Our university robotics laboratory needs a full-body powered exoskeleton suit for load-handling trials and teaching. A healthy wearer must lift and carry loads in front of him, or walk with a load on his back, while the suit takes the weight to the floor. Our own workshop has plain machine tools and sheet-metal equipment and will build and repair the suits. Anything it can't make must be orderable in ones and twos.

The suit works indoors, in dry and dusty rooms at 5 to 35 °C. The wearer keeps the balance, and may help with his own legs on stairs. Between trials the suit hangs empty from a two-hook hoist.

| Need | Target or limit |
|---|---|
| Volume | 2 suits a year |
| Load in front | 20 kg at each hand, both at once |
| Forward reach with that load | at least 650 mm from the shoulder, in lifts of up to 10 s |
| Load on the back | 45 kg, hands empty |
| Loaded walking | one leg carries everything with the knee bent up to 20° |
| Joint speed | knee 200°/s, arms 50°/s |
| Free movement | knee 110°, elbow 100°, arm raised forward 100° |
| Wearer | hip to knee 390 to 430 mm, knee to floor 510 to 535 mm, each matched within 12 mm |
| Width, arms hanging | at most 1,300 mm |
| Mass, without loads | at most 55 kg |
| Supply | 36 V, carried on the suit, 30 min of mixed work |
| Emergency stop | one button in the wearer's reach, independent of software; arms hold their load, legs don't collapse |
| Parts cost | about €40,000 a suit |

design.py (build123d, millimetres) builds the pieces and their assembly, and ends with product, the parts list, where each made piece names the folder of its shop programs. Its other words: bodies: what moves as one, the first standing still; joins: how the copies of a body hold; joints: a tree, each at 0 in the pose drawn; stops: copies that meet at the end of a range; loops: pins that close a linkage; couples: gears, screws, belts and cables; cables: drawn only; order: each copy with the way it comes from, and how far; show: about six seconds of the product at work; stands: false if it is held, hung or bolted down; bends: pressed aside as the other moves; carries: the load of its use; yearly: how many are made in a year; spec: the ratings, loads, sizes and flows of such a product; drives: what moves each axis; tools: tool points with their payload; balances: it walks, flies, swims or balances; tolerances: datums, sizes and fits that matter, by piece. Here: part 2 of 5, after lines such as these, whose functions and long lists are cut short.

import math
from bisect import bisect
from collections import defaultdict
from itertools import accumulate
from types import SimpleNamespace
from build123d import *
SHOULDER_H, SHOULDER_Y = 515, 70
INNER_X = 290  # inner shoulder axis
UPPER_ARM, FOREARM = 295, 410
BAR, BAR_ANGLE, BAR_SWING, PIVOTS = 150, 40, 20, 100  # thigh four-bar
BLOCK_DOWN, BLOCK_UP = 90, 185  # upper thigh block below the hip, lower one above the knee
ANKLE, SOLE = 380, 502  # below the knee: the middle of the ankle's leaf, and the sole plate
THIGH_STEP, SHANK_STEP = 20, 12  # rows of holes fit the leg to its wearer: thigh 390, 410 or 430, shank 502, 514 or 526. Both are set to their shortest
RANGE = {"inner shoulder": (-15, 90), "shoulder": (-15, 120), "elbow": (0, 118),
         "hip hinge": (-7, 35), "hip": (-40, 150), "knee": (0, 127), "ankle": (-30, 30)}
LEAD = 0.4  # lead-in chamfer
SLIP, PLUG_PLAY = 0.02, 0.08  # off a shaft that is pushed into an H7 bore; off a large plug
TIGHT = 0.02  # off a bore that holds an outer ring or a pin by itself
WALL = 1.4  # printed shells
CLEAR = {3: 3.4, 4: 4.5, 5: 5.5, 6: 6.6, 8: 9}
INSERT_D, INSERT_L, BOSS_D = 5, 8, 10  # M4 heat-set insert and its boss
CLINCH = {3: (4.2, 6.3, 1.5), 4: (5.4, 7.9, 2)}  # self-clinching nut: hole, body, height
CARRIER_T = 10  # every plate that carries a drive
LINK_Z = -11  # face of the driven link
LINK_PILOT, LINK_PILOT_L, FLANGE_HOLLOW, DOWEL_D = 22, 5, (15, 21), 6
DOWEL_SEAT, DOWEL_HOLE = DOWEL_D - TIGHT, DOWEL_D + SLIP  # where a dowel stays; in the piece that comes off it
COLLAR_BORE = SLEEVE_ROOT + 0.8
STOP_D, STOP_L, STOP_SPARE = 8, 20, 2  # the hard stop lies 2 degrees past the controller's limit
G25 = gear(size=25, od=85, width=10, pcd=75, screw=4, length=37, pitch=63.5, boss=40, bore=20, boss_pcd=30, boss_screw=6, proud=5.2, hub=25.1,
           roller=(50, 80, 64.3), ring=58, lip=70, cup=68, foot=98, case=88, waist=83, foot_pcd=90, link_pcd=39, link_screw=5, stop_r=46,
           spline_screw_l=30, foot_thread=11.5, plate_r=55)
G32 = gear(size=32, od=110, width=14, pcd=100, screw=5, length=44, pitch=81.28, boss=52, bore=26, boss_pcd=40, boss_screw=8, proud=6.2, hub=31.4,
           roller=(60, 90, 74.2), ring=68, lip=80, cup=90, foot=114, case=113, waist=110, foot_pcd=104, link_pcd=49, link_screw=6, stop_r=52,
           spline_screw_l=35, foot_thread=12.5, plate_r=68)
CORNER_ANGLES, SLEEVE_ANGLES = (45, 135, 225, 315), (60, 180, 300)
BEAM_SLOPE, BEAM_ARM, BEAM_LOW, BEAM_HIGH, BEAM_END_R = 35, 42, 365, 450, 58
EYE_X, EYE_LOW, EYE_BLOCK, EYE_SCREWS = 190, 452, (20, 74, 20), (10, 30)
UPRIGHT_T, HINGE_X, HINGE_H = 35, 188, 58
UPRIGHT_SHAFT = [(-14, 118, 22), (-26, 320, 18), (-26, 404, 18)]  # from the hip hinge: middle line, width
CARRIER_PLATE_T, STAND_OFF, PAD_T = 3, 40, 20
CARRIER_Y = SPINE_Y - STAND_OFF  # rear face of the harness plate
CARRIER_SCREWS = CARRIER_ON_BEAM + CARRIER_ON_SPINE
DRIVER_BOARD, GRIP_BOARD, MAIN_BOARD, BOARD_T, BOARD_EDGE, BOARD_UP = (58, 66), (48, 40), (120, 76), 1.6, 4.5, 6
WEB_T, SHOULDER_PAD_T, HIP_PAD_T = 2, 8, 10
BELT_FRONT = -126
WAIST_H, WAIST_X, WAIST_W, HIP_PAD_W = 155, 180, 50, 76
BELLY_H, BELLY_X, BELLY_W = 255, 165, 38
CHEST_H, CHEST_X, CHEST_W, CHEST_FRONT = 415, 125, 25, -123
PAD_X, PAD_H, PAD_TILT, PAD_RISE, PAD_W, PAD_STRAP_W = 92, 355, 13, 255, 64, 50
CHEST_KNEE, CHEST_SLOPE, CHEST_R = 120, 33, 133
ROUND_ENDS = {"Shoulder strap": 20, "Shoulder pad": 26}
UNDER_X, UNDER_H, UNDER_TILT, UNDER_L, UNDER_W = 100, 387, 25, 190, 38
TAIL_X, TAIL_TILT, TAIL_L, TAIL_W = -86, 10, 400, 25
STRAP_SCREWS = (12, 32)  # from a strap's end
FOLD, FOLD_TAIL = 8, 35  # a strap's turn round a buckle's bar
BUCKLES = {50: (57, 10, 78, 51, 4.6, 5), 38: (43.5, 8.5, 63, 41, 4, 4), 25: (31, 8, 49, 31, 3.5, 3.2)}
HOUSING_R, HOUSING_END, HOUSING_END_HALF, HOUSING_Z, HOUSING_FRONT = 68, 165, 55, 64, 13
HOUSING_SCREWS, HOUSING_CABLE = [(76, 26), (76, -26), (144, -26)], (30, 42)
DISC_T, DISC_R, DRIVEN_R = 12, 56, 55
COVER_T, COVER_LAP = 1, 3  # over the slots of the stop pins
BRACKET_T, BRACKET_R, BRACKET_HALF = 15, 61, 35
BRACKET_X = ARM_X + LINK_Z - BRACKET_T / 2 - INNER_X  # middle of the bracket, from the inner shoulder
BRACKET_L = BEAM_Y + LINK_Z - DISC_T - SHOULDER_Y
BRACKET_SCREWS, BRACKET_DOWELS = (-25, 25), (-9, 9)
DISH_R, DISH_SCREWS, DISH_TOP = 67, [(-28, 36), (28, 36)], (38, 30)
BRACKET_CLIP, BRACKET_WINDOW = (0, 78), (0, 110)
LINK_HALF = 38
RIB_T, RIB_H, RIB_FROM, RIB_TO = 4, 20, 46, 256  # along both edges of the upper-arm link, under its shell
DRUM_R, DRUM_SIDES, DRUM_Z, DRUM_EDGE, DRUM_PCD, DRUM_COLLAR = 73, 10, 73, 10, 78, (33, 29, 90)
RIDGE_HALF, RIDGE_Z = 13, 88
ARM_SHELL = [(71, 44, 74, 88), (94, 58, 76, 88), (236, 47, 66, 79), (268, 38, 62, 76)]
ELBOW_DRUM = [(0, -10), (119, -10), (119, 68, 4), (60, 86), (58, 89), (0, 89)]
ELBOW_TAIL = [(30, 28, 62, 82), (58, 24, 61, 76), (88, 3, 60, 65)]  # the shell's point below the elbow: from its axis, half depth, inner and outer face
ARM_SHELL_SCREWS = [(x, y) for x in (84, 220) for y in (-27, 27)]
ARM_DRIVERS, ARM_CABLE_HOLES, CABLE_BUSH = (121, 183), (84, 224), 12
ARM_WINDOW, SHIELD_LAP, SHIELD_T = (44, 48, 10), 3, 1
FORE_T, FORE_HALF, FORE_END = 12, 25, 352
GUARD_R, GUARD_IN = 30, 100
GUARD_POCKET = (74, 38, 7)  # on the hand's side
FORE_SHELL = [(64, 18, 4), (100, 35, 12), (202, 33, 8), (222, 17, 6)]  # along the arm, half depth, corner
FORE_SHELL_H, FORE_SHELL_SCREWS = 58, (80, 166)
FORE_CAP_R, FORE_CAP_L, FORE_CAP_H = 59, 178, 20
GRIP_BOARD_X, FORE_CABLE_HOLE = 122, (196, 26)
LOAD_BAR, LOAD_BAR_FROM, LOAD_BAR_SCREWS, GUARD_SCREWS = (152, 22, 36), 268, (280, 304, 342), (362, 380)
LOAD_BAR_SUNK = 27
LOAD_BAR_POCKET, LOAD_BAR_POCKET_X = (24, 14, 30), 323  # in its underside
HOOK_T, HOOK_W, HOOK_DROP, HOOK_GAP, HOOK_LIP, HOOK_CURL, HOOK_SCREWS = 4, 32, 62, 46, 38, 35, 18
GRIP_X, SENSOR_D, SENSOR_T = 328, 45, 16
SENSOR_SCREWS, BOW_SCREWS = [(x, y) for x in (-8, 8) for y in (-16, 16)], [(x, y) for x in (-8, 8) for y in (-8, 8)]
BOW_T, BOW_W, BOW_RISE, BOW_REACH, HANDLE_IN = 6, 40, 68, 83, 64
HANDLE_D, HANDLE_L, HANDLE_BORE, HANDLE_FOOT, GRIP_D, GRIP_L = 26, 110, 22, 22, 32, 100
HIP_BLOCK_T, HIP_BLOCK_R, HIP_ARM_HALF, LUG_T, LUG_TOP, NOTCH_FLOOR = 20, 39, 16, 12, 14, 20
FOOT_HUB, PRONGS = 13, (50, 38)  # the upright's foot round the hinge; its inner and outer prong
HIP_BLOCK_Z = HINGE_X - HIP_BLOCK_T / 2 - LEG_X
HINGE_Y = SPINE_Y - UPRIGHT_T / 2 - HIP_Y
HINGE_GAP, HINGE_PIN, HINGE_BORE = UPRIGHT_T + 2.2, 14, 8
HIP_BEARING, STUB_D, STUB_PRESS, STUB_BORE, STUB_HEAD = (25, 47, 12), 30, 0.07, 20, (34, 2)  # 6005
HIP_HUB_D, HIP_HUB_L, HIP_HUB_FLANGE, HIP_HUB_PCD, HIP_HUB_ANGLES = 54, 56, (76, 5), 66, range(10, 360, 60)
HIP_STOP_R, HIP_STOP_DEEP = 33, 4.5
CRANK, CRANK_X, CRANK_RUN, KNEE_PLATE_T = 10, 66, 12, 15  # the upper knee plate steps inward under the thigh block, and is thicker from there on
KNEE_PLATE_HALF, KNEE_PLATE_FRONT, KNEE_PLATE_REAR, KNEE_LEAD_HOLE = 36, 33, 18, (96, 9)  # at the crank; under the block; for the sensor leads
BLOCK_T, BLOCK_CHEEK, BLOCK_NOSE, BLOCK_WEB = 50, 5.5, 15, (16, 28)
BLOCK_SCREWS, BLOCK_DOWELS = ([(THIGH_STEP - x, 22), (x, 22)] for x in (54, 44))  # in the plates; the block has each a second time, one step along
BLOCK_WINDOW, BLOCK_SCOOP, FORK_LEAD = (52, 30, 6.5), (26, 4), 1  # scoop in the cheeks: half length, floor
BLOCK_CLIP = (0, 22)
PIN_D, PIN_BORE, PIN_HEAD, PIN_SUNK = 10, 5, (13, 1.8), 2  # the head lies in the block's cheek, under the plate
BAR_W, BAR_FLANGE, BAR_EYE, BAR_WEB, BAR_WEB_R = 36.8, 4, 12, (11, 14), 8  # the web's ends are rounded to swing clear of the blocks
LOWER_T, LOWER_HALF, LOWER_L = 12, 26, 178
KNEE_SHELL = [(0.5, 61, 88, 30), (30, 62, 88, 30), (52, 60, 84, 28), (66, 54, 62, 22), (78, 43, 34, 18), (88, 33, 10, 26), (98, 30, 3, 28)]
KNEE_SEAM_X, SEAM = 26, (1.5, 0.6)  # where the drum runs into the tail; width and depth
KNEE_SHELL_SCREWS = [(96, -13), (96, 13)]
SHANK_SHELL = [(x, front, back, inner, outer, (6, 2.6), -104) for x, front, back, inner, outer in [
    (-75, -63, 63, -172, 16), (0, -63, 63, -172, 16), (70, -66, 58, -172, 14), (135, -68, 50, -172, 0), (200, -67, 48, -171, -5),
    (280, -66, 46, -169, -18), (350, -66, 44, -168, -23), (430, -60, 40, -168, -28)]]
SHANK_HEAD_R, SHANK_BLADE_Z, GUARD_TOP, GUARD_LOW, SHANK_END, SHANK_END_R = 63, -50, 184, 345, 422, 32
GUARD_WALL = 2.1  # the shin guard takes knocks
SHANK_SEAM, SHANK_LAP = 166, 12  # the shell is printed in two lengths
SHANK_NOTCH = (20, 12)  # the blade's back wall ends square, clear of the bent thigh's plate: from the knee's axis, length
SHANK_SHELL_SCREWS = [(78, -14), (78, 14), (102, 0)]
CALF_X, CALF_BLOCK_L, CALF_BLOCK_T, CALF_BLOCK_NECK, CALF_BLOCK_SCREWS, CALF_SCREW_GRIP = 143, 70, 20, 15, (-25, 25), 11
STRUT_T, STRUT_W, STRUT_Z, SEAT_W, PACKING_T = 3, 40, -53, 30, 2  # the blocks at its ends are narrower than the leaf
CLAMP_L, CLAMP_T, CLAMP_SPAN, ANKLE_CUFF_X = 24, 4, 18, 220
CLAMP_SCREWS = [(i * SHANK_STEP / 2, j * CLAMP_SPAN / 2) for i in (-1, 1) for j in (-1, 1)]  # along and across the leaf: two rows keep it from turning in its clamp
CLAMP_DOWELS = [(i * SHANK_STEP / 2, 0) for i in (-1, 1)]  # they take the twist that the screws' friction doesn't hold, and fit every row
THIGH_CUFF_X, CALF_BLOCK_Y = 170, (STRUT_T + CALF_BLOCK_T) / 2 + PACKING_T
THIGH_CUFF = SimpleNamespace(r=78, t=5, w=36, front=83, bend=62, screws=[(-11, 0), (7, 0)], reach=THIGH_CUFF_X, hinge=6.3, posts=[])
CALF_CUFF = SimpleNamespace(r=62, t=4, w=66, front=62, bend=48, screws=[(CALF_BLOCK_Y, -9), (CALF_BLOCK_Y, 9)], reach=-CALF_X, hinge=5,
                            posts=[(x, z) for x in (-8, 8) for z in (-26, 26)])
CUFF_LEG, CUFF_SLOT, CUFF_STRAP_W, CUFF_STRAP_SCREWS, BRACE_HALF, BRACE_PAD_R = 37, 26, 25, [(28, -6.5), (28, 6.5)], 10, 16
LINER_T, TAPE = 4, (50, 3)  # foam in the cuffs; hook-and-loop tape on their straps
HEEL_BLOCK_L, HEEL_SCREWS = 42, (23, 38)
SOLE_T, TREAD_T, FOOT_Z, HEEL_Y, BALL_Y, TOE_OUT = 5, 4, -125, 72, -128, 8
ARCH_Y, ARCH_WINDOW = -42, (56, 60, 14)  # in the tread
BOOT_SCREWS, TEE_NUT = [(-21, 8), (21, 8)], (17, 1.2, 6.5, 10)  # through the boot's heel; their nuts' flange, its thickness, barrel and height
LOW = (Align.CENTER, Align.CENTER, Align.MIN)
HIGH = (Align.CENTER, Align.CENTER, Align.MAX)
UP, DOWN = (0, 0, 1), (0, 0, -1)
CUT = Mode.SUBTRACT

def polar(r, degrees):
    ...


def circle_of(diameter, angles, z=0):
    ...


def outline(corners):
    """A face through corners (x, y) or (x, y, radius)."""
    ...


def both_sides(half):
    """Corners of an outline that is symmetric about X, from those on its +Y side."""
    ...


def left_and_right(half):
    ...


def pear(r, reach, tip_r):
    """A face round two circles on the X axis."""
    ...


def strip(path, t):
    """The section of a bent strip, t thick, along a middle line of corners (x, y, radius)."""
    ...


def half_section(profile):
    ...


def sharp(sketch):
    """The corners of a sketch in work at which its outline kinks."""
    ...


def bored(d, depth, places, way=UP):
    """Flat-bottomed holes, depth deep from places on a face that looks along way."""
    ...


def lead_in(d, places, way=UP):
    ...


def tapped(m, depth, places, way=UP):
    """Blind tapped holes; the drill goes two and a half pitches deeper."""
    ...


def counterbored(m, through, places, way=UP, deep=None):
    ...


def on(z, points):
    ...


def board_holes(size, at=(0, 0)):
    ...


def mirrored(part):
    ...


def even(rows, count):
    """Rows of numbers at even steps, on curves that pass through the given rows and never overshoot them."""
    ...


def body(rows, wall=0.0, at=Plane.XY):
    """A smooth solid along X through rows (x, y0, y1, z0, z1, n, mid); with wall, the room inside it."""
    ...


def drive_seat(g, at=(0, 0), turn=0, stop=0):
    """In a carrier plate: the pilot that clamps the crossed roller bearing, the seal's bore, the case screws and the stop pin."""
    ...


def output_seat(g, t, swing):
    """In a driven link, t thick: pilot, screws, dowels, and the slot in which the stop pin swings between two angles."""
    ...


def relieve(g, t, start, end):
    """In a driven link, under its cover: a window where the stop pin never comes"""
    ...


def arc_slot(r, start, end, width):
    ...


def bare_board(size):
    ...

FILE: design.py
def make_grip_board():
    return bare_board(GRIP_BOARD)


def make_main_board():
    return bare_board(MAIN_BOARD)


# ---------------------------------------------------------------- harness: each strap's middle line, with Y to the back
CARRIER_OUTLINE = left_and_right([(100, 112, 14), (100, 195, 20), (50, 235, 20), (50, 312, 20), (150, 350, 20), (150, 508, 20), (70, 508, 20), (22, 455, 22)])
CARRIER_WINDOWS = [(0, 202, 90, 54), (0, 335, 64, 110), (-72, 366, 44, 44), (72, 366, 44, 44), (-73, 166, 34, 50), (73, 166, 34, 50)]  # middle, width, height
PAD_START, PAD_FROM, BELT_START = 100, 166, 6


def tilted(x, h, tilt, along):
    return x + along * math.sin(math.radians(abs(tilt))), h + math.copysign(along, tilt) * math.cos(math.radians(tilt))


def strap_anchors():
    """Where the straps are screwed to the harness plate."""
    return [(s * x, h) for d in STRAP_SCREWS for s in (-1, 1) for x, h in ((BELT_START + d, WAIST_H), (BELT_START + d, BELLY_H),
            tilted(PAD_X, PAD_H, PAD_TILT, PAD_START + d), tilted(UNDER_X, UNDER_H, -UNDER_TILT, d))]


def make_harness_plate():
    with BuildPart() as plate:
        extrude(outline(CARRIER_OUTLINE), CARRIER_PLATE_T)
        with BuildSketch():  # windows
            for x, h, w, tall in CARRIER_WINDOWS:
                with Locations((x, h)):
                    RectangleRounded(w, tall, 16)
        extrude(amount=CARRIER_PLATE_T, mode=CUT)
        bored(CLEAR[5], CARRIER_PLATE_T, on(CARRIER_PLATE_T, CARRIER_SCREWS))
        bored(CLINCH[4][0], CARRIER_PLATE_T, on(CARRIER_PLATE_T, strap_anchors()))
    return plate.part


def make_back_pad():
    with BuildPart() as pad:
        extrude(outline(CARRIER_OUTLINE), PAD_T)
        bored(16, PAD_T, on(PAD_T, CARRIER_SCREWS))
    return pad.part


def buckle_end(width, y):
    """A strap's turn round the bar of a buckle that is centred on x = 0, and back onto itself."""
    _, _, length, _, _, bar = BUCKLES[width]
    x, doubled = length / 2 - bar - WEB_T / 2, y - WEB_T - 0.1
    return [(x, y, 3), (x, y - FOLD, 3), (x + FOLD + 2, y - FOLD, 5), (x + FOLD + 12, doubled, 5), (x + FOLD_TAIL, doubled)]


def belt_path(half, width, front_r):
    back = CARRIER_Y + WEB_T / 2
    return [(BELT_START, back), (half, back, 64), (half, BELT_FRONT, front_r), *buckle_end(width, BELT_FRONT)]


def shoulder_path(start, inset):
    """Up from the plate, over the shoulder, and down the chest at CHEST_SLOPE."""
    rear, front, top = CARRIER_Y + WEB_T / 2 - inset, CHEST_FRONT + WEB_T / 2 + inset, PAD_RISE - inset
    knee = CHEST_KNEE - inset * math.tan(math.radians(CHEST_SLOPE / 2))
    return [(start, rear), (top, rear, 83 - inset), (top, front + (top - knee) * math.tan(math.radians(CHEST_SLOPE)), 93 - inset), (knee, front, CHEST_R - inset), (0, front)]


PAD_IN = (WEB_T + HIP_PAD_T) / 2
# name: middle line, thickness, width, screw holes from its start
STRAPS = {
    "Waist belt": (belt_path(WAIST_X, WAIST_W, 90), WEB_T, WAIST_W, STRAP_SCREWS),
    "Belly strap": (belt_path(BELLY_X, BELLY_W, 62), WEB_T, BELLY_W, STRAP_SCREWS),
    "Hip pad": ([(104, CARRIER_Y - HIP_PAD_T / 2), (WAIST_X - PAD_IN, CARRIER_Y - HIP_PAD_T / 2, 64 - PAD_IN), (WAIST_X - PAD_IN, BELT_FRONT + PAD_IN, 90 - PAD_IN),
                 (76, BELT_FRONT + PAD_IN)], HIP_PAD_T, HIP_PAD_W, ()),
    "Chest strap": ([(CHEST_X, CHEST_FRONT - WEB_T / 2), *buckle_end(CHEST_W, CHEST_FRONT - WEB_T / 2)], WEB_T, CHEST_W, ()),
    "Shoulder strap": (shoulder_path(PAD_START, 0), WEB_T, PAD_STRAP_W, STRAP_SCREWS),
    "Shoulder pad": (shoulder_path(PAD_FROM, (WEB_T + SHOULDER_PAD_T) / 2), SHOULDER_PAD_T, PAD_W, ()),
    "Underarm strap": ([(0, CARRIER_Y + WEB_T / 2), (UNDER_L, CARRIER_Y + WEB_T / 2, 45), (UNDER_L, CHEST_FRONT - WEB_T / 2, 60), (0, CHEST_FRONT - WEB_T / 2)],
                       WEB_T, UNDER_W, STRAP_SCREWS),
    "Strap tail": ([(0, BELT_FRONT - WEB_T), (BELLY_W + 6, BELT_FRONT - WEB_T, 100), (TAIL_L, BELT_FRONT - 33)], WEB_T, TAIL_W, ()),
}


def strap(name):
    path, t, width, holes = STRAPS[name]
    with BuildPart() as band:
        extrude(strip(path, t), width / 2, both=True)
        if name in ROUND_ENDS:
            fillet(band.edges().filter_by(Axis.Y).group_by(Axis.X)[0], ROUND_ENDS[name])
        if holes:
            bored(CLEAR[4], t, [(path[0][0] + d, path[0][1] + t / 2, 0) for d in holes], (0, 1, 0))
    return band.part


def make_waist_belt():
    return strap("Waist belt")


def make_belly_strap():
    return strap("Belly strap")


def make_hip_pad():
    return strap("Hip pad")


def make_chest_strap():
    return strap("Chest strap")


def make_shoulder_strap():
    return strap("Shoulder strap")


def make_shoulder_pad():
    return strap("Shoulder pad")


def make_underarm_strap():
    return strap("Underarm strap")


def make_strap_tail():
    return strap("Strap tail")


# ---------------------------------------------------------------- shoulder and arm
def bosses(points, low, high):
    with Locations(on(low, points)):
        Cylinder(BOSS_D / 2, high - low, align=LOW)


def insert_holes(points, z, way=DOWN):
    bored(INSERT_D, INSERT_L, on(z, points), way)
    bored(CLEAR[4], INSERT_L + 3, on(z, points), way)


def housing_plan(inset):
    """The inner shoulder's teardrop, with X down the beam."""
    r, half = HOUSING_R - inset, HOUSING_END_HALF - inset
    (x, y), end = polar(r, 84), HOUSING_END - inset
    return Face(Wire([Edge.make_three_point_arc((x, y), (-r, 0), (x, -y)), *Wire.make_polygon([(x, -y), (end, -half), (end, half), (x, y)], close=False).edges()]))


def make_shoulder_housing_left():
    eye = Rot(0, 0, BEAM_SLOPE) * Pos(INNER_X - EYE_X, EYE_LOW + EYE_BLOCK[1] - SHOULDER_H)
    with BuildPart() as housing:
        for inset, mode in ((0, Mode.ADD), (WALL, CUT)):  # the body, then the room in it
            loft([Pos(0, 0, z) * housing_plan(inset + edge) for z, edge in ((-CARRIER_T, 0), (HOUSING_Z - 12 - inset / 2, 0), (HOUSING_Z - inset, 12 - inset / 2))], ruled=True, mode=mode)
            if not inset:
                revolve(half_section([(0, HOUSING_Z), (112, HOUSING_Z), (60, 86), (58, 89), (0, 89)]), Axis.Z)  # cone
                with Locations((55, 0, HOUSING_Z)):  # ridge over the motor cable
                    Box(70, 18, 15, align=LOW)
        revolve(half_section([(0, 60), (104, 60), (104, HOUSING_Z), (COLLAR_BORE, 85.5), (COLLAR_BORE, 89), (0, 89)]), Axis.Z, mode=CUT)
        with Locations((55, 0, 60)):
            Box(70 - 2 * WALL, 18 - 2 * WALL, HOUSING_Z + 15 - WALL - 60, align=LOW, mode=CUT)
        with Locations((HOUSING_END, 0, 0.3)):  # the beam and the cable leave here
            Box(12, 2 * HOUSING_END_HALF - 2 * WALL, 12, align=HIGH, mode=CUT)
        with BuildSketch(Plane.YZ.offset(HOUSING_END)):  # open to the rim, so that the housing goes over a lead that has its plug
            with Locations((HOUSING_CABLE[0], 0)):
                SlotCenterToCenter(2 * HOUSING_CABLE[1], 10, rotation=90)
        extrude(amount=-6, mode=CUT)
        with Locations(eye * Pos(0, 0, EYE_BLOCK[2] + 4)):  # notch for the eye block
            Box(EYE_BLOCK[0] + 2, 70, 40, align=HIGH, mode=CUT)
            Box(42, 40, 40, align=(Align.CENTER, Align.MIN, Align.MAX), mode=CUT)
        bosses(HOUSING_SCREWS, 0, HOUSING_Z - 1)
        insert_holes(HOUSING_SCREWS, 0)
    return housing.part


def make_shoulder_housing_right():
    return mirrored(make_shoulder_housing_left())


def make_housing_front_left():
    post = Rot(0, 0, BEAM_SLOPE) * Pos(INNER_X - HINGE_X - UPRIGHT_SHAFT[-1][0] - UPRIGHT_SHAFT[-1][2] / 2 - 2, 0)
    with BuildPart() as front:
        for inset, mode in ((0, Mode.ADD), (WALL, CUT)):
            with BuildSketch():
                add(housing_plan(inset))
                Circle(DISC_R + 4 + inset, mode=CUT)
                with Locations((22 + inset, 0)):
                    Rectangle(200, 200, align=(Align.MAX, Align.CENTER), mode=CUT)
                with Locations(post * Pos(-inset, 0)):  # it ends at the upright
                    Rectangle(100, 400, align=(Align.MIN, Align.CENTER), mode=CUT)
            extrude(amount=inset - HOUSING_FRONT, mode=mode)
        bosses(HOUSING_SCREWS, 1 - HOUSING_FRONT, 0)
        bored(CLEAR[4], HOUSING_FRONT, on(0, HOUSING_SCREWS))
    return front.part


def make_housing_front_right():
    return mirrored(make_housing_front_left())


DISC_SWING = [270 - BEAM_SLOPE + a for a in RANGE["inner shoulder"]]


def make_shoulder_disc():
    """The red face of the inner shoulder: X outward, -Y up."""
    lug = BRACKET_X + BRACKET_T / 2
    with BuildPart() as disc:
        with BuildSketch() as plan:
            add(outline(both_sides([(0, BRACKET_HALF), (lug, BRACKET_HALF, 2)])))
            Circle(DISC_R)
            fillet(sharp(plan), 12)
        extrude(amount=DISC_T)
        output_seat(G25, DISC_T, DISC_SWING)
        bored(CLEAR[8], DISC_T, [(BRACKET_X, y, DISC_T) for y in BRACKET_SCREWS])
        bored(DOWEL_HOLE, DISC_T, [(BRACKET_X, y, DISC_T) for y in BRACKET_DOWELS])
    return disc.part


def make_slot_cover():
    """The dark arc on the shoulder disc: it keeps fingers out of the stop pin's slot."""
    with BuildPart() as cover:
        extrude(arc_slot(G25.stop_r, DISC_SWING[0] - STOP_SPARE, DISC_SWING[1] + STOP_SPARE, STOP_D + 1 + 2 * COVER_LAP), COVER_T, dir=UP)
    return cover.part


def make_shoulder_bracket():
    with BuildPart() as bracket:
        with BuildSketch() as plan:
            with Locations((0, BRACKET_L / 2)):
                Rectangle(2 * BRACKET_HALF, BRACKET_L)
            Circle(BRACKET_R)
            fillet([v for v in sharp(plan) if v.Y < BRACKET_R], 12)
            with Locations(BRACKET_WINDOW):
                Circle(16, mode=CUT)
        extrude(amount=BRACKET_T)
        output_seat(G32, BRACKET_T, [-a for a in RANGE["shoulder"]])
        relieve(G32, BRACKET_T, 156, 212)
        bored(4, BRACKET_T, on(BRACKET_T, DISH_SCREWS + [BRACKET_CLIP]))
        tapped(8, 16, [(x, BRACKET_L, BRACKET_T / 2) for x in BRACKET_SCREWS], (0, 1, 0))
        bored(DOWEL_SEAT, 13, [(x, BRACKET_L, BRACKET_T / 2) for x in BRACKET_DOWELS], (0, 1, 0))
    return bracket.part


def make_bracket_dish():
    """Covers the shoulder's output; its rim is at z = 0 and it rises toward the wearer."""
    rim, (top_r, top) = BRACKET_T + 3, DISH_TOP
    with BuildPart() as dish:
        revolve(half_section([(2 * (DISH_R - WALL), 0.5), (2 * DISH_R, 0.5), (2 * DISH_R, rim + 1, 2), (2 * top_r, top), (0, top), (0, top - WALL),
                              (2 * top_r - 1, top - WALL), (2 * (DISH_R - WALL), rim - 1)]), Axis.Z)
        with Locations((0, -DISH_R, 0)):
            Box(2 * BRACKET_HALF + 10, 50, BRACKET_T + 0.4, align=LOW, mode=CUT)
        screws = [(x, -y) for x, y in DISH_SCREWS]
        with Locations(on(BRACKET_T, screws)):
            Cylinder(BOSS_D / 2 + 1.5, 11, align=LOW)
        counterbored(4, top, on(top, screws), deep=top - BRACKET_T - 6)
    return dish.part


def make_upper_arm_link():
    """Its ribs take the arm's moment when it is swung out sideways, and keep the boards between them from being strained."""
    rib = outline([(RIB_FROM, 0), (RIB_FROM + RIB_H, RIB_H), (RIB_TO - RIB_H, RIB_H), (RIB_TO, 0)])
    with BuildPart() as link:
        with BuildSketch() as plan:
            with Locations((UPPER_ARM / 2, 0)):
                Rectangle(UPPER_ARM, 2 * LINK_HALF)
            Circle(G32.plate_r)
            with Locations((UPPER_ARM, 0)):
                Circle(G25.plate_r)
            fillet(sharp(plan), 20)
            with Locations([(x, 0) for x in ARM_DRIVERS]):  # windows
                RectangleRounded(*ARM_WINDOW, mode=CUT)
        extrude(amount=-CARRIER_T)
        for s in (-1, 1):
            extrude(Plane.XZ.offset(s * (LINK_HALF - RIB_T / 2)) * rib, RIB_T / 2, both=True)
        drive_seat(G32)
        drive_seat(G25, (UPPER_ARM, 0), 180)
        counterbored(4, CARRIER_T, on(-CARRIER_T, ARM_SHELL_SCREWS), DOWN)
        bored(3, CARRIER_T, on(0, [p for x in ARM_DRIVERS for p in board_holes(DRIVER_BOARD, (x, 0))]))
        bored(CABLE_BUSH + 2, CARRIER_T, [(x, 0, 0) for x in ARM_CABLE_HOLES])
    return link.part


def make_board_shield():
    """Closes a window of the upper-arm link, so that nothing reaches the board behind it"""
    length, width, corner = ARM_WINDOW
    with BuildPart() as shield:
        with BuildSketch():
            RectangleRounded(length + 2 * SHIELD_LAP, width + 2 * SHIELD_LAP, corner)
        extrude(amount=SHIELD_T)
    return shield.part


def rib_notches(x):
    """In a shell's wall that crosses the link's ribs at x."""
    with Locations([(x, s * (LINK_HALF - RIB_T / 2), 0) for s in (-1, 1)]):
        Box(12, RIB_T + 1.6, min(x + 4 - RIB_FROM, RIB_H) + 0.8, align=LOW, mode=CUT)


def drum_plan(r, z):
    return Pos(0, 0, z) * outline([polar(r, 90 + 360 * k / DRUM_SIDES) for k in range(DRUM_SIDES)])


def make_shoulder_drum():
    root_r, tip_r, top = DRUM_COLLAR
    flat = DRUM_R * math.cos(math.pi / DRUM_SIDES)
    screws = [p[:2] for p in circle_of(DRUM_PCD, CORNER_ANGLES)]
    with BuildPart() as drum:
        loft([drum_plan(r, z) for r, z in ((DRUM_R, 0.5), (DRUM_R, DRUM_Z - DRUM_EDGE), (DRUM_R - DRUM_EDGE, DRUM_Z))], ruled=True)
        with Locations((0, 0, DRUM_Z)):
            Cone(root_r, tip_r, top - DRUM_Z, align=LOW)
        extrude(Plane.YZ * outline(left_and_right([(RIDGE_HALF + 8, DRUM_Z - DRUM_EDGE - 2), (RIDGE_HALF + 8, DRUM_Z), (RIDGE_HALF, RIDGE_Z)])), flat)  # ridge over the motor cable
        loft([drum_plan(r, z) for r, z in ((DRUM_R - WALL, 0), (DRUM_R - WALL, DRUM_Z - DRUM_EDGE - 1), (DRUM_R - DRUM_EDGE - 1, DRUM_Z - WALL))], ruled=True, mode=CUT)
        bored(COLLAR_BORE, top, [(0, 0, top)])
        with Locations((flat / 2 + 1, 0, 60)):
            Box(flat, 2 * (RIDGE_HALF - WALL), RIDGE_Z - WALL - 60, align=LOW, mode=CUT)
        rib_notches(flat - 10)
        bosses(screws, G32.deck, DRUM_Z)
        bored(CLEAR[4], DRUM_Z, on(DRUM_Z, screws))
    return drum.part


def arm_section(x, half, side, crown, inset=0):
    corners = [(half - inset, -CARRIER_T), (half - inset, side - 7 - inset / 2), (half - 8 - inset / 2, side - inset), (RIDGE_HALF, crown - inset)]
    return Plane.YZ.offset(x) * outline(left_and_right(corners))


def make_upper_arm_shell():
    first, *rest = ARM_SHELL
    room = [(first[0] + WALL, first[1] + 1, *first[2:]), *rest]
    with BuildPart() as shell:
        loft([arm_section(*row) for row in ARM_SHELL], ruled=True)
        revolve(Pos(UPPER_ARM, 0) * half_section(ELBOW_DRUM), Axis((UPPER_ARM, 0, 0), UP))
        loft([Plane.YZ.offset(UPPER_ARM + x) * outline(left_and_right([(half, inner), (half, inner + WALL), (half / 3, outer)])) for x, half, inner, outer in ELBOW_TAIL], ruled=True)
        loft([arm_section(*row, WALL) for row in room], ruled=True, mode=CUT)
        revolve(Pos(UPPER_ARM, 0) * half_section([(0, -10), (114, -10), (114, 66, 3), (COLLAR_BORE, 85), (COLLAR_BORE, 89), (0, 89)]), Axis((UPPER_ARM, 0, 0), UP), mode=CUT)
        with Locations((first[0], 0, 0.3)):  # the link and the shoulder motor's cable come in here
            Box(8, 2 * LINK_HALF + 2, 12, align=HIGH, mode=CUT)
        with Locations((first[0], 0, 70)):
            Box(8, 16, RIDGE_Z - WALL - 70, align=LOW, mode=CUT)
        rib_notches(first[0])
        for x, y in ARM_SHELL_SCREWS:
            bosses([(x, y)], 0, 79 if x < UPPER_ARM / 2 else 71.5)
        insert_holes(ARM_SHELL_SCREWS, 0)
    return shell.part


def make_forearm_link():
    with BuildPart() as link:
        with BuildSketch() as plan:
            with Locations((FORE_END / 2, 0)):
                Rectangle(FORE_END, 2 * FORE_HALF)
            Circle(DRIVEN_R)
            fillet([v for v in sharp(plan) if v.X < DRIVEN_R], 12)
            with Locations((GRIP_BOARD_X, 0)):  # window
                SlotOverall(68, 22, mode=CUT)
        extrude(amount=FORE_T)
        output_seat(G25, FORE_T, [180 + a for a in RANGE["elbow"]])
        relieve(G25, FORE_T, 66, 150)
        bored(CLEAR[4], FORE_T, on(FORE_T, [(x, 0) for x in FORE_SHELL_SCREWS] + [(GRIP_X + x, y) for x, y in SENSOR_SCREWS]))
        bored(3, FORE_T, on(FORE_T, board_holes(GRIP_BOARD, (GRIP_BOARD_X, 0))))
        bored(6, FORE_T, [(x, 0, FORE_T) for x in LOAD_BAR_SCREWS])
        bored(FORE_CABLE_HOLE[1], FORE_T, [(FORE_CABLE_HOLE[0], 0, FORE_T)])
    return link.part


GUARD_POCKET_Y = FORE_T + GUARD_IN - 6 - GUARD_POCKET[0] / 2


def make_hand_guard():
    """The forearm's end, hooked round the hand: Y runs inward from the link's outer face."""
    end = FOREARM + FORE_T / 2
    with BuildPart() as guard:
        extrude(outline([(FORE_END, 0), (end, 0, GUARD_R), (end, FORE_T + GUARD_IN, 3), (end - FORE_T, FORE_T + GUARD_IN, 3),
                         (end - FORE_T, FORE_T, GUARD_R - FORE_T), (FORE_END, FORE_T)]), FORE_HALF, both=True)
        with BuildSketch(Plane.YZ.offset(end - FORE_T)):
            with Locations((GUARD_POCKET_Y, 0)):
                RectangleRounded(*GUARD_POCKET[:2], 8)
        extrude(amount=GUARD_POCKET[2], mode=CUT)
        bored(6, FORE_T, [(x, 0, 0) for x in GUARD_SCREWS], (0, -1, 0))
    return guard.part


def make_load_bar():
    length, w, h = LOAD_BAR
    with BuildPart() as bar:
        with BuildSketch():
            with Locations((LOAD_BAR_FROM + length / 2, 0)):
                RectangleRounded(length, w, 1.5)
        extrude(amount=h)
        with BuildSketch():
            with Locations((LOAD_BAR_POCKET_X, 0)):
                RectangleRounded(*LOAD_BAR_POCKET[:2], 5.5)
        extrude(amount=LOAD_BAR_POCKET[2], mode=CUT)
        counterbored(6, h, [(x, 0, h) for x in LOAD_BAR_SCREWS + GUARD_SCREWS], deep=LOAD_BAR_SUNK)
        tapped(5, 14, [(LOAD_BAR_FROM + length, 0, (h + s * HOOK_SCREWS) / 2) for s in (-1, 1)], (1, 0, 0))
    return bar.part


HOOK_TIP = polar(HOOK_LIP, -90 - HOOK_CURL)  # the lip leans back, so that a bail stays on with the arm hanging or swung back
HOOK_PATH = [(HOOK_T / 2, -LOAD_BAR[1] / 2), (HOOK_T / 2, HOOK_DROP, 8), (HOOK_T / 2 + HOOK_GAP, HOOK_DROP, 8), (HOOK_T / 2 + HOOK_GAP + HOOK_TIP[0], HOOK_DROP + HOOK_TIP[1])]
BOW_PATH = [(BOW_T / 2, 20), (BOW_T / 2, -36, 14), (38, -BOW_RISE, 14), (BOW_REACH, -BOW_RISE)]  # X inward from the sensor's face


def make_load_hook():
    with BuildPart() as hook:
        extrude(strip(HOOK_PATH, HOOK_T), HOOK_W / 2, both=True)
        bored(CLEAR[5], HOOK_T, [(HOOK_T, 0, s * HOOK_SCREWS / 2) for s in (-1, 1)], (1, 0, 0))
    return hook.part


def make_grip_bow():
    with BuildPart() as bow:
        extrude(strip(BOW_PATH, BOW_T), BOW_W / 2, both=True)
        bored(CLEAR[4], BOW_T, [(BOW_T, y, z) for z, y in BOW_SCREWS], (1, 0, 0))
        bored(CLEAR[8], BOW_T, [(HANDLE_IN, BOW_T / 2 - BOW_RISE, 0)], (0, 1, 0))
    return bow.part


HANDLE_PROFILE = [(8, 0), (HANDLE_D, 0, LEAD), (HANDLE_D, HANDLE_L, 1), (HANDLE_BORE, HANDLE_L, LEAD), (HANDLE_BORE, HANDLE_FOOT), (8, HANDLE_FOOT)]


def make_handle():
    with BuildPart() as handle:
        revolve(half_section(HANDLE_PROFILE), Axis.Z)
    return handle.part


def make_forearm_shell():
    screws = [(x, 0) for x in FORE_SHELL_SCREWS]
    with BuildPart() as shell:
        extrude(Pos(0, 0, 0.3) * outline(both_sides(FORE_SHELL)), FORE_SHELL_H)
        chamfer(shell.edges().group_by(Axis.Z)[-1], 3.5)
        with BuildSketch():
            add(outline(both_sides(FORE_SHELL)))
            offset(amount=-WALL)
        extrude(amount=FORE_SHELL_H - 4, mode=CUT)
        bosses(screws, 0, FORE_SHELL_H - 2)
        insert_holes(screws, 0)
    return shell.part

def make_elbow_cap():
    """Covers the forearm's root on the wearer's side; its rim is at z = 0 and it rises toward him."""
    screws = [(x, 0) for x in FORE_SHELL_SCREWS]
    with BuildPart() as cap:
        for inset, mode in ((0, Mode.ADD), (WALL, CUT)):  # the body, then the room in it
            loft([Pos(0, 0, z) * pear(FORE_CAP_R - inset - edge, FORE_CAP_L, FORE_HALF + 4 - inset - edge / 2)
                  for z, edge in ((0.5 - inset, 0), (FORE_T + 3 - inset, 0), (FORE_CAP_H - inset, 26))], ruled=True, mode=mode)
        with Locations((FORE_CAP_L, 0, 0)):
            Box(80, 90, 60, align=(Align.MIN, Align.CENTER, Align.CENTER), mode=CUT)
        bosses(screws, FORE_T, FORE_CAP_H - 1)
        bored(CLEAR[4], FORE_CAP_H, on(FORE_CAP_H + 1, screws))
    return cap.part


# ---------------------------------------------------------------- hip, thigh, knee and foot
# The upper block stands as far behind the hip as the bars run forward, so that hip, knee and ankle of the straight leg lie on one line.
BAR_DROP, BLOCK_BACK = polar(BAR, BAR_ANGLE)
THIGH = BLOCK_DOWN + BAR_DROP + BLOCK_UP
PIVOT_AT = [(-PIVOTS / 2, 0), (PIVOTS / 2, 0)]
PLATE_Z, KNEE_PLATE_Z = -CRANK - CARRIER_T, -CRANK - KNEE_PLATE_T  # inner faces of the plates under the thigh blocks
BLOCK_OUTLINE = left_and_right([(*BLOCK_SCOOP, 10), (PIVOTS / 2 - BLOCK_NOSE + 4, -BLOCK_NOSE, 12), (PIVOTS / 2 + BLOCK_NOSE, -BLOCK_NOSE, BLOCK_NOSE), (PIVOTS / 2 + BLOCK_NOSE, BLOCK_WEB[1], 8)])


def make_hip_block_left():
    """Hangs from the hinge on two lugs, and reaches forward round the wearer's hip to the stub."""
    t, near, far = HIP_BLOCK_T, HINGE_Y - HINGE_GAP / 2, HINGE_Y + HINGE_GAP / 2
    top, floor = -HINGE_H - LUG_TOP, NOTCH_FLOOR - HINGE_H
    with BuildPart() as block:
        with BuildSketch() as plan:  # the rounded tips of the lugs lead the upright in
            add(outline([(HIP_ARM_HALF, 0), (PRONGS[0] - HINGE_H, far + LUG_T, 10), (top, far + LUG_T, 3), (top, far, 3), (floor, far, 6.5), (floor, near, 6.5), (top, near, 3),
                         (top, near - LUG_T, 3), (floor + 3, near - LUG_T, 10), (-HIP_ARM_HALF, 0)]))
            Circle(HIP_BLOCK_R)
            fillet(sharp(plan), 12)
        extrude(amount=t)
        bored(STUB_D, t, [(0, 0, t)])
        bored(STUB_HEAD[0] + 1, STUB_HEAD[1], [(0, 0, 0)], DOWN)
        extrude(Pos(0, 0, t) * arc_slot(HIP_STOP_R, -90 - RANGE["hip"][1], -90 - RANGE["hip"][0], DOWEL_D + 0.4), HIP_STOP_DEEP, dir=DOWN, mode=CUT)
        bored(HINGE_PIN, HINGE_GAP + 2 * LUG_T, [(-HINGE_H, far + LUG_T, t / 2)], (0, 1, 0))
    return block.part


def make_hip_block_right():
    return mirrored(make_hip_block_left())


def pin_profile(d, bore, head, grip, groove):
    """A hollow headed pin with a DIN 471 groove, grip under the head."""
    return [(bore, -head[1]), (head[0], -head[1], LEAD), (head[0], 0), (d - SLIP, 0), (d - SLIP, grip), (groove, grip), (groove, grip + 1.1), (d - SLIP, grip + 1.1),
            (d - SLIP, grip + 3, 0.8), (bore, grip + 3)]


PIVOT_PIN_PROFILE = pin_profile(PIN_D, PIN_BORE, PIN_HEAD, BLOCK_T - PIN_SUNK + 0.1, 9.6)
HINGE_PIN_PROFILE = pin_profile(HINGE_PIN, HINGE_BORE, (18, 3), HINGE_GAP + 2 * LUG_T + 0.1, 13.4)
STUB_SEAT = PLATE_Z - HIP_BLOCK_Z - STUB_HEAD[1]  # from under its head to the first bearing
STUB_CLIP = STUB_SEAT + HIP_HUB_L
STUB_PROFILE = [(STUB_BORE, -STUB_HEAD[1], LEAD), (STUB_HEAD[0], -STUB_HEAD[1], LEAD), (STUB_HEAD[0], 0), (STUB_D + STUB_PRESS, 0),
                (STUB_D + STUB_PRESS, HIP_BLOCK_T - STUB_HEAD[1]), (STUB_D - 1, STUB_SEAT), (HIP_BEARING[0], STUB_SEAT),
                (HIP_BEARING[0], STUB_CLIP), (23.9, STUB_CLIP), (23.9, STUB_CLIP + 1.3), (HIP_BEARING[0], STUB_CLIP + 1.3), (HIP_BEARING[0], STUB_CLIP + 4, 0.8), (STUB_BORE, STUB_CLIP + 4, LEAD)]
HIP_SEAT_D, HIP_SHOULDER_D = HIP_BEARING[1] - TIGHT, HIP_BEARING[1] - 4
HIP_HUB_PROFILE = [(HIP_SEAT_D, 0, LEAD), (HIP_HUB_D - PLUG_PLAY, 0, LEAD), (HIP_HUB_D - PLUG_PLAY, CARRIER_T), (HIP_HUB_FLANGE[0], CARRIER_T, LEAD),
                   (HIP_HUB_FLANGE[0], CARRIER_T + HIP_HUB_FLANGE[1], LEAD), (HIP_HUB_D, CARRIER_T + HIP_HUB_FLANGE[1]), (HIP_HUB_D, HIP_HUB_L, 1), (HIP_SEAT_D, HIP_HUB_L, LEAD),
                   (HIP_SEAT_D, HIP_HUB_L - HIP_BEARING[2]), (HIP_SHOULDER_D, HIP_HUB_L - HIP_BEARING[2]), (HIP_SHOULDER_D, HIP_BEARING[2]), (HIP_SEAT_D, HIP_BEARING[2])]


def make_hip_hub():
    """Holds the hip's bearings 44 apart."""
    with BuildPart() as hub:
        revolve(half_section(HIP_HUB_PROFILE), Axis.Z)
        bored(CLEAR[5], HIP_HUB_FLANGE[1], circle_of(HIP_HUB_PCD, HIP_HUB_ANGLES, CARRIER_T + HIP_HUB_FLANGE[1]))
    return hub.part


def make_pivot_pin():
    with BuildPart() as pin:
        revolve(half_section(PIVOT_PIN_PROFILE), Axis.Z)
    return pin.part


def make_hinge_pin():
    with BuildPart() as pin:
        revolve(half_section(HINGE_PIN_PROFILE), Axis.Z)
    return pin.part


def make_hip_stub():
    with BuildPart() as stub:
        revolve(half_section(STUB_PROFILE), Axis.Z)
    return stub.part


def block_seat(x, y, z, t):
    """In a plate, t thick, whose inner face lies at z: a thigh block's two screws and two dowels."""
    bored(DOWEL_SEAT, t, [(x + u, y + v, z) for u, v in BLOCK_DOWELS], DOWN)
    counterbored(6, t, [(x + u, y + v, z) for u, v in BLOCK_SCREWS], DOWN)


def make_hip_plate_left():
    (first, row), (last, _) = ((BLOCK_DOWN + x, BLOCK_BACK + y) for x, y in BLOCK_SCREWS)
    r, edge = HIP_BLOCK_R + 1, 10
    with BuildPart() as plate:
        with BuildSketch() as plan:
            add(outline([polar(r - 6, 150), polar(r - 6, -40), (BLOCK_DOWN, BLOCK_BACK / 2 + 4, 80), (last + edge + 1, row - 18, 12), (last + edge + 1, row + edge, 8), (first - edge, row + edge, 12)]))
            Circle(r)
            fillet(sharp(plan), 12)
        extrude(amount=CARRIER_T)
        block_seat(BLOCK_DOWN, BLOCK_BACK, 0, CARRIER_T)
        bored(HIP_HUB_D, CARRIER_T, [(0, 0, CARRIER_T)])
        lead_in(HIP_HUB_D, [(0, 0, CARRIER_T)])
        lead_in(HIP_HUB_D, [(0, 0, 0)], DOWN)
        bored(5, CARRIER_T, circle_of(HIP_HUB_PCD, HIP_HUB_ANGLES, CARRIER_T))
        bored(DOWEL_SEAT, CARRIER_T, [(0, -HIP_STOP_R, CARRIER_T)])
    return plate.part


def make_hip_plate_right():
    return mirrored(make_hip_plate_left())


def make_thigh_block():
    half = BLOCK_T / 2 - BLOCK_CHEEK
    fork = [(-BLOCK_NOSE, half + FORK_LEAD), (FORK_LEAD - BLOCK_NOSE, half), (BLOCK_WEB[0], half)]
    with BuildPart() as block:
        extrude(outline(BLOCK_OUTLINE), BLOCK_T)
        extrude(Pos(0, 0, BLOCK_T / 2) * (Plane.YZ * outline(both_sides(fork))), PIVOTS, both=True, mode=CUT)
        with BuildSketch(Plane.XZ):
            with Locations((0, BLOCK_T / 2)):
                RectangleRounded(*BLOCK_WINDOW)
        extrude(amount=-BLOCK_WEB[1], mode=CUT)
        bored(PIN_D, BLOCK_T, on(BLOCK_T, PIVOT_AT))
        bored(PIN_HEAD[0] + 1, PIN_SUNK, on(0, PIVOT_AT), DOWN)
        for step in (0, THIGH_STEP):
            tapped(6, 14.5, [(x - step, y, 0) for x, y in BLOCK_SCREWS], DOWN)
            bored(DOWEL_HOLE, 8, [(x - step, y, 0) for x, y in BLOCK_DOWELS], DOWN)
        bored(4, BLOCK_T / 2, on(BLOCK_T, [BLOCK_CLIP]))
    return block.part


def make_thigh_bar():
    """A channel with its web on +Y; the web runs over the eyes and takes their side thrust.
    The bars stay 40 apart, and 30 from the hip's hub and its screws, which leaves room for a finger."""
    end = [(BAR / 2 + BAR_EYE, -BAR_EYE, BAR_EYE), (BAR / 2 + BAR_EYE, BAR_WEB[1], BAR_WEB_R)]
    with BuildPart() as bar:
        extrude(Pos(BAR / 2, 0) * outline(left_and_right(end)), BAR_W)
        with Locations((BAR / 2, BAR_WEB[0], BAR_W / 2)):
            Box(2 * BAR, 60, BAR_W - 2 * BAR_FLANGE, align=(Align.CENTER, Align.MAX, Align.CENTER), mode=CUT)
        bored(PIN_D + 2, BAR_W, [(0, 0, BAR_W), (BAR, 0, BAR_W)])
        for z, way in ((BAR_W, UP), (0, DOWN)):
            lead_in(PIN_D + 2, [(0, 0, z), (BAR, 0, z)], way)
    return bar.part


def make_upper_knee_plate_left():
    """X runs up the thigh, so that +Y is the front."""
    (first, row), (last, _) = ((BLOCK_UP + x, y) for x, y in BLOCK_SCREWS)
    top, root = last + 11, polar(G25.plate_r - 4, 75)
    with BuildPart() as plate:
        with BuildSketch() as plan:
            add(outline([(root[0], -root[1] - 3), (CRANK_X, -KNEE_PLATE_HALF, 60), (first, -KNEE_PLATE_REAR, 60), (THIGH_CUFF_X + 8, -KNEE_PLATE_REAR, 20), (top, row - 10, 10),
                         (top, KNEE_PLATE_FRONT, 8), (CRANK_X + 2 * KNEE_PLATE_T, KNEE_PLATE_FRONT, 60), (root[0], root[1] + 3)]))
            Circle(G25.plate_r)
            fillet(sharp(plan), 12)
        extrude(amount=KNEE_PLATE_Z)
        side = outline([(-top, 0), (-top, -CARRIER_T), (CRANK_X, -CARRIER_T), (CRANK_X - CARRIER_T - KNEE_PLATE_Z, KNEE_PLATE_Z), (top, KNEE_PLATE_Z), (top, -CRANK),
                        (CRANK_X + CRANK + CRANK_RUN, -CRANK), (CRANK_X + CRANK_RUN, 0)])
        extrude(Plane.XZ * side, top, both=True, mode=Mode.INTERSECT)
        drive_seat(G25)
        block_seat(BLOCK_UP, 0, KNEE_PLATE_Z, KNEE_PLATE_T)
        bored(CLEAR[4], KNEE_PLATE_T, on(-CRANK, KNEE_SHELL_SCREWS))
        bored(5, KNEE_PLATE_T, [(THIGH_CUFF_X, -y, -CRANK) for y, _ in THIGH_CUFF.screws])
        bored(KNEE_LEAD_HOLE[1], KNEE_PLATE_T, [(KNEE_LEAD_HOLE[0], 0, -CRANK)])
    return plate.part


def make_upper_knee_plate_right():
    return mirrored(make_upper_knee_plate_left())


def knee_body(inset):
    rows = even([(z - inset * (z > 60), r - inset, reach, tip - inset) for z, r, reach, tip in KNEE_SHELL], 24)
    return Solid.make_loft([Pos(0, 0, z) * pear(*sizes).outer_wire() for z, *sizes in rows])


def make_knee_shell():
    with BuildPart() as shell:
        add(knee_body(0))
        with BuildPart(mode=CUT):  # seam
            with Locations((KNEE_SEAM_X, 0, 0)):
                Box(SEAM[0], 140, KNEE_SHELL[2][0], align=LOW)
            add(knee_body(SEAM[1]), mode=CUT)
        add(knee_body(WALL + 0.3), mode=CUT)
        bored(COLLAR_BORE, 30, [(0, 0, KNEE_SHELL[-1][0] + 1)])
        with BuildPart():
            bosses(KNEE_SHELL_SCREWS, 1, KNEE_SHELL[-1][0])
            add(knee_body(WALL / 2), mode=Mode.INTERSECT)
        bosses(KNEE_SHELL_SCREWS, -CRANK, 2)
        insert_holes(KNEE_SHELL_SCREWS, -CRANK)
        with BuildSketch(Plane.YZ.offset(122)):  # the leg's harness comes in here; open to the rim, so that no plug has to pass
            SlotCenterToCenter(2 * 46, 13, rotation=90)
        extrude(amount=-26, mode=CUT)
    return shell.part


def make_lower_knee_plate():
    with BuildPart() as plate:
        with BuildSketch() as plan:
            add(outline(both_sides([(0, LOWER_HALF), (LOWER_L, LOWER_HALF - 4, 10)])))
            Circle(DRIVEN_R)
            fillet(sharp(plan), 12)
            with Locations((CALF_X, -3)):  # window
                Circle(13, mode=CUT)
        extrude(amount=LOWER_T)
        output_seat(G25, LOWER_T, [180 - a for a in RANGE["knee"]])
        relieve(G25, LOWER_T, 210, 294)
        bored(8, LOWER_T, [(CALF_X + x, CALF_BLOCK_Y, LOWER_T) for x in CALF_BLOCK_SCREWS])
        bored(CLEAR[4], LOWER_T, on(LOWER_T, SHANK_SHELL_SCREWS))
    return plate.part


def make_knee_cover():
    """Keeps cloth and fingers out of the stop pin's slot"""
    with BuildPart() as cover:
        with BuildSketch():
            Circle(DRIVEN_R - 0.5)
            Circle(G25.link_pcd / 2 + 6, mode=CUT)
        extrude(amount=COVER_T)
    return cover.part


def shank_body(inset):
    return body([(x - inset * (x < 0) + inset * (x > SHANK_END), *row) for x, *row in SHANK_SHELL], inset)


def shank_wall(outside, inside, low, high, margin=0):
    """Between two insets and two heights: a blade down the outside of the leg, which wraps round the shin lower down."""
    blade, inner = SHANK_BLADE_Z + margin, SHANK_SHELL[0][3] - 20
    front_view = [(-90, 30), (-90, blade), (GUARD_TOP + 20 * margin, blade, 0 if margin else 10), (GUARD_TOP + 20 * margin, inner), (GUARD_LOW + 55, inner), (GUARD_LOW + 55, -156),
                  (GUARD_LOW, -150, 16), (GUARD_LOW, blade - 14, 18), (SHANK_END + 10, blade - 10), (SHANK_END + 10, 30)]
    side_view = [(0, -90), (GUARD_LOW, -90), (GUARD_LOW + 4, -52, 20), (SHANK_END, -SHANK_END_R, SHANK_END_R - 8), (SHANK_END, SHANK_END_R, SHANK_END_R - 2), (GUARD_LOW + 4, 36, 12), (GUARD_LOW - 4, 90), (0, 90)]
    with BuildPart() as wall:
        add(shank_body(outside))
        with Locations(((low + high) / 2, 0, 0)):
            Box(high - low, 400, 400, mode=Mode.INTERSECT)
        add(shank_body(inside), mode=CUT)
        extrude(Plane.XZ * outline(front_view), 100, both=True, mode=Mode.INTERSECT)
        if high > GUARD_LOW:
            extrude(outline(side_view), 200, both=True, mode=Mode.INTERSECT)
            with Locations((GUARD_TOP + 100, 22, blade - 16)):  # open at the back, for the calf
                Box(400, 100, 200, align=(Align.CENTER, Align.MIN, Align.MAX), mode=CUT)
    return wall.part


def make_shank_shell_left():
    """The upper length of the blade, with its round head at the knee and a lip for the shin guard."""
    skin = WALL + 0.3
    with BuildPart() as shell:
        add(shank_wall(0, skin, 0, SHANK_SEAM))
        add(shank_wall(skin / 2, 2 * GUARD_WALL - 0.3, SHANK_SEAM - 8, SHANK_SEAM - 1, 1))
        add(shank_wall(GUARD_WALL + 0.12, 2 * GUARD_WALL - 0.6, SHANK_SEAM - 5, SHANK_SEAM + SHANK_LAP, 2))
        with BuildSketch(Plane.XY.offset(LINK_Z - 0.5)):  # clear of the knee's own shell
            Circle(SHANK_HEAD_R + 2)
            with Locations((48, 0)):
                Rectangle(120, 160, align=(Align.MAX, Align.CENTER))
        extrude(amount=40, mode=CUT)
        bent = Rot(0, 0, 180 - RANGE["knee"][1] - STOP_SPARE)  # clear of the thigh when the knee is bent
        extrude(bent * Pos(0, 0, -0.5) * pear(SHANK_HEAD_R + 2.5, KNEE_SHELL[0][2], KNEE_SHELL[0][3] + 2), 40, dir=UP, mode=CUT)
        with BuildSketch(Plane.XY.offset(KNEE_PLATE_Z - 1)):
            add(bent * outline([(0, -G25.plate_r - 4), (CRANK_X, -KNEE_PLATE_HALF - 3), (150, -KNEE_PLATE_REAR - 3), (150, 90), (0, 90)]))
            Circle(SHANK_HEAD_R + 1.5, mode=CUT)
            with Locations((SHANK_NOTCH[0], SHANK_HEAD_R)):
                Rectangle(SHANK_NOTCH[1], 16, align=(Align.MIN, Align.CENTER))
        extrude(amount=40, mode=CUT)
        with BuildSketch(Plane.XY.offset(LINK_Z - 1)):  # the head
            Circle(SHANK_HEAD_R + 0.5)
            Circle(SHANK_HEAD_R - 4, mode=CUT)
            with Locations((6, 0)):
                Rectangle(90, 150, align=(Align.MIN, Align.CENTER), mode=CUT)
        extrude(amount=SHANK_BLADE_Z - LINK_Z + 1.5)
        with BuildPart():
            bosses(SHANK_SHELL_SCREWS, LINK_Z, 20)
            add(shank_body(skin / 2), mode=Mode.INTERSECT)
        bored(INSERT_D, INSERT_L + 1, on(LINK_Z, SHANK_SHELL_SCREWS), DOWN)
    return shell.part


def make_shank_shell_right():
    return mirrored(make_shank_shell_left())


def make_shin_guard_left():
    return shank_wall(0, GUARD_WALL, SHANK_SEAM, SHANK_END + 5)


def make_shin_guard_right():
    return mirrored(make_shin_guard_left())


BRACE_Z = KNEE_PLATE_Z - 2 * (THIGH_CUFF.r + THIGH_CUFF.t)  # inner face of the thigh's half of the brace's hinge
CALF_HINGE_Z = BRACE_Z + THIGH_CUFF.t + 1.8  # the shank's half lies against it, over a washer
CALF_BLOCK_Z = CALF_HINGE_Z + 2 * (CALF_CUFF.r + CALF_CUFF.t)  # its inner face
FLEX_LOW = SOLE - CLAMP_L  # the strut is free from here up
FLEX_TOP = 2 * ANKLE - FLEX_LOW
CLAMPS = [(FLEX_TOP - CLAMP_L / 2, STRUT_Z), (FLEX_LOW + CLAMP_L / 2, STRUT_Z)]
NECK_FROM, NECK_TO = (CALF_X + CALF_BLOCK_L / 2 + 18, -44), (FLEX_TOP - CLAMP_L - 12, STRUT_Z)  # middle line of the calf block's neck


def make_calf_block():
    """Carries the calf cuff, and runs down stiff to where the strut begins to bend. Its Y is the shank's Z"""
    top, low, face, half = CALF_X - CALF_BLOCK_L / 2, CALF_X + CALF_BLOCK_L / 2, LINK_Z - LOWER_T, CALF_BLOCK_T / 2
    outside, inside = ([(top, z, 3), (low, z, 3), *((x, y + way * CALF_BLOCK_NECK / 2, 20) for x, y in (NECK_FROM, NECK_TO)),
                        (FLEX_TOP - CLAMP_L, STRUT_Z + way * SEAT_W / 2, 6), (FLEX_TOP + 2 * SHANK_STEP, STRUT_Z + way * SEAT_W / 2, 2)] for z, way in ((face, 1), (CALF_BLOCK_Z, -1)))
    with BuildPart() as block:
        extrude(outline(outside + inside[::-1]), CALF_BLOCK_T)
        counterbored(8, face - CALF_BLOCK_Z, [(CALF_X + x, CALF_BLOCK_Z, half) for x in CALF_BLOCK_SCREWS], (0, -1, 0), face - CALF_BLOCK_Z - CALF_SCREW_GRIP)
        tapped(5, 14, [(CALF_X + x, CALF_BLOCK_Z, half) for _, x in CALF_CUFF.screws], (0, -1, 0))
        bored(6, CALF_BLOCK_T, sorted({(CLAMPS[0][0] + row * SHANK_STEP + u, STRUT_Z + v, CALF_BLOCK_T) for row in range(3) for u, v in CLAMP_SCREWS}))
        bored(DOWEL_HOLE, CALF_BLOCK_T, sorted({(CLAMPS[0][0] + row * SHANK_STEP + u, STRUT_Z + v, CALF_BLOCK_T) for row in range(3) for u, v in CLAMP_DOWELS}))
    return block.part


def make_ankle_strut():
    """It bends evenly between its clamps, beside the wearer's ankle, and has ground edges."""
    with BuildPart() as strut:
        with BuildSketch():
            with Locations((ANKLE, STRUT_Z)):
                RectangleRounded(2 * (SOLE - ANKLE), STRUT_W, 3)
        extrude(amount=STRUT_T)
        bored(CLEAR[6], STRUT_T, [(x + u, z + v, STRUT_T) for x, z in CLAMPS for u, v in CLAMP_SCREWS])
        bored(DOWEL_HOLE, STRUT_T, [(x + u, z + v, STRUT_T) for x, z in CLAMPS for u, v in CLAMP_DOWELS])
    return strut.part


def strut_plate(t, dowel_hole):
    with BuildPart() as clamp:
        with BuildSketch():
            RectangleRounded(CLAMP_L, STRUT_W, 3)
        extrude(amount=t)
        bored(CLEAR[6], t, on(t, CLAMP_SCREWS))
        bored(dowel_hole, t, on(t, CLAMP_DOWELS))
    return clamp.part


def make_strut_clamp():
    """Keeps the leaf from bending at its holes"""
    return strut_plate(CLAMP_T, DOWEL_SEAT)


def make_strut_packing():
    """Beds the leaf over its whole width, and keeps it clear of the calf block's spare rows"""
    return strut_plate(PACKING_T, DOWEL_HOLE)


def make_heel_block():
    face = STRUT_T / 2 + PACKING_T
    with BuildPart() as block:
        extrude(outline([(0, face), (-CLAMP_L, face, 1), (-CLAMP_L, face + 18, 10), (-16, face + HEEL_BLOCK_L, 4), (0, face + HEEL_BLOCK_L)]), SEAT_W)
        tapped(6, 16, [(u - CLAMP_L / 2, face, SEAT_W / 2 + v) for u, v in CLAMP_SCREWS], (0, -1, 0))
        bored(DOWEL_HOLE, 12, [(u - CLAMP_L / 2, face, SEAT_W / 2 + v) for u, v in CLAMP_DOWELS], (0, -1, 0))
        tapped(5, 10, [(0, y, SEAT_W / 2) for y in HEEL_SCREWS], (1, 0, 0))
    return block.part


TAB_X = STRUT_Z - FOOT_Z  # the sole's frame: X outward from the middle of the foot


def toed(x, y, *radius):
    """A point of the foot, which is turned outward."""
    (a, b), (c, d) = polar(x, TOE_OUT), polar(y, TOE_OUT + 90)
    return a + c, b + d, *radius


SOLE_OUTLINE = [*(toed(*c) for c in [(-46, HEEL_Y, 42), (-46, -20, 80), (-50, BALL_Y, 20), (50, BALL_Y, 20), (50, -52, 12)]),
                (TAB_X + SEAT_W / 2 + 1, -12, 8), (TAB_X + SEAT_W / 2 + 1, 48, 8), toed(36, HEEL_Y, 30)]
SOLE_SCREWS = [(TAB_X, y) for y in HEEL_SCREWS] + [toed(*p) for p in BOOT_SCREWS]


def make_sole_plate():
    """It ends under the ball of the foot, which rolls over that edge onto the boot's own toe."""
    with BuildPart() as sole:
        extrude(outline(SOLE_OUTLINE), SOLE_T)
        bored(CLEAR[5], SOLE_T, on(SOLE_T, SOLE_SCREWS))
    return sole.part


def make_tread():
    with BuildPart() as tread:
        with BuildSketch():
            add(outline(SOLE_OUTLINE))
            with Locations(SOLE_SCREWS):
                Circle(6, mode=CUT)
            with Locations(toed(0, ARCH_Y)):  # open under the arch
                RectangleRounded(*ARCH_WINDOW, rotation=TOE_OUT, mode=CUT)
        extrude(amount=TREAD_T)
    return tread.part


# The knee brace. A cuff's section has X inward from the face it is screwed to, and -Y in front.
def cuff_path(c, inset=0, start=CUFF_LEG, end=CUFF_LEG):
    near, far = c.t / 2 + inset, 1.5 * c.t + 2 * c.r - inset
    return [(near, start), (near, inset - c.front, c.bend - inset), (far, inset - c.front, c.bend - inset), (far, end)]


def cuff_strap_path(c):
    """From its screws, behind the leg, through the slot, and back over itself, where hook-and-loop tape closes it."""
    near, far, back, turn = c.t + WEB_T / 2, c.t + 2 * c.r - WEB_T / 2, c.r + 10, CUFF_SLOT - WEB_T / 2
    over = back + WEB_T + TAPE[1]
    return [(near, CUFF_STRAP_SCREWS[0][0] - 8), (near, back, c.r - 28), (far, back, c.r - 28), (far, turn, 3), (far + FOLD, turn, 3), (far + FOLD, over, c.r - 21), (c.t + c.r - TAPE[0] / 2, over)]


def sensor_strap_path(c):
    """Right round the thigh, inside the tape that tethers it to the liner, and over its own start."""
    near, far, middle = c.t + LINER_T + WEB_T / 2, c.t + 2 * c.r - LINER_T - TAPE[1] - WEB_T / 2, c.t + c.r
    front, back = c.t / 2 + LINER_T + WEB_T / 2 - c.front, c.r - 10
    over = back + WEB_T + TAPE[1]
    return [(middle - TAPE[0] / 2, back), (far, back, 44), (far, front, 56), (near, front, 56), (near, over, 46), (middle + TAPE[0] / 2, over)]
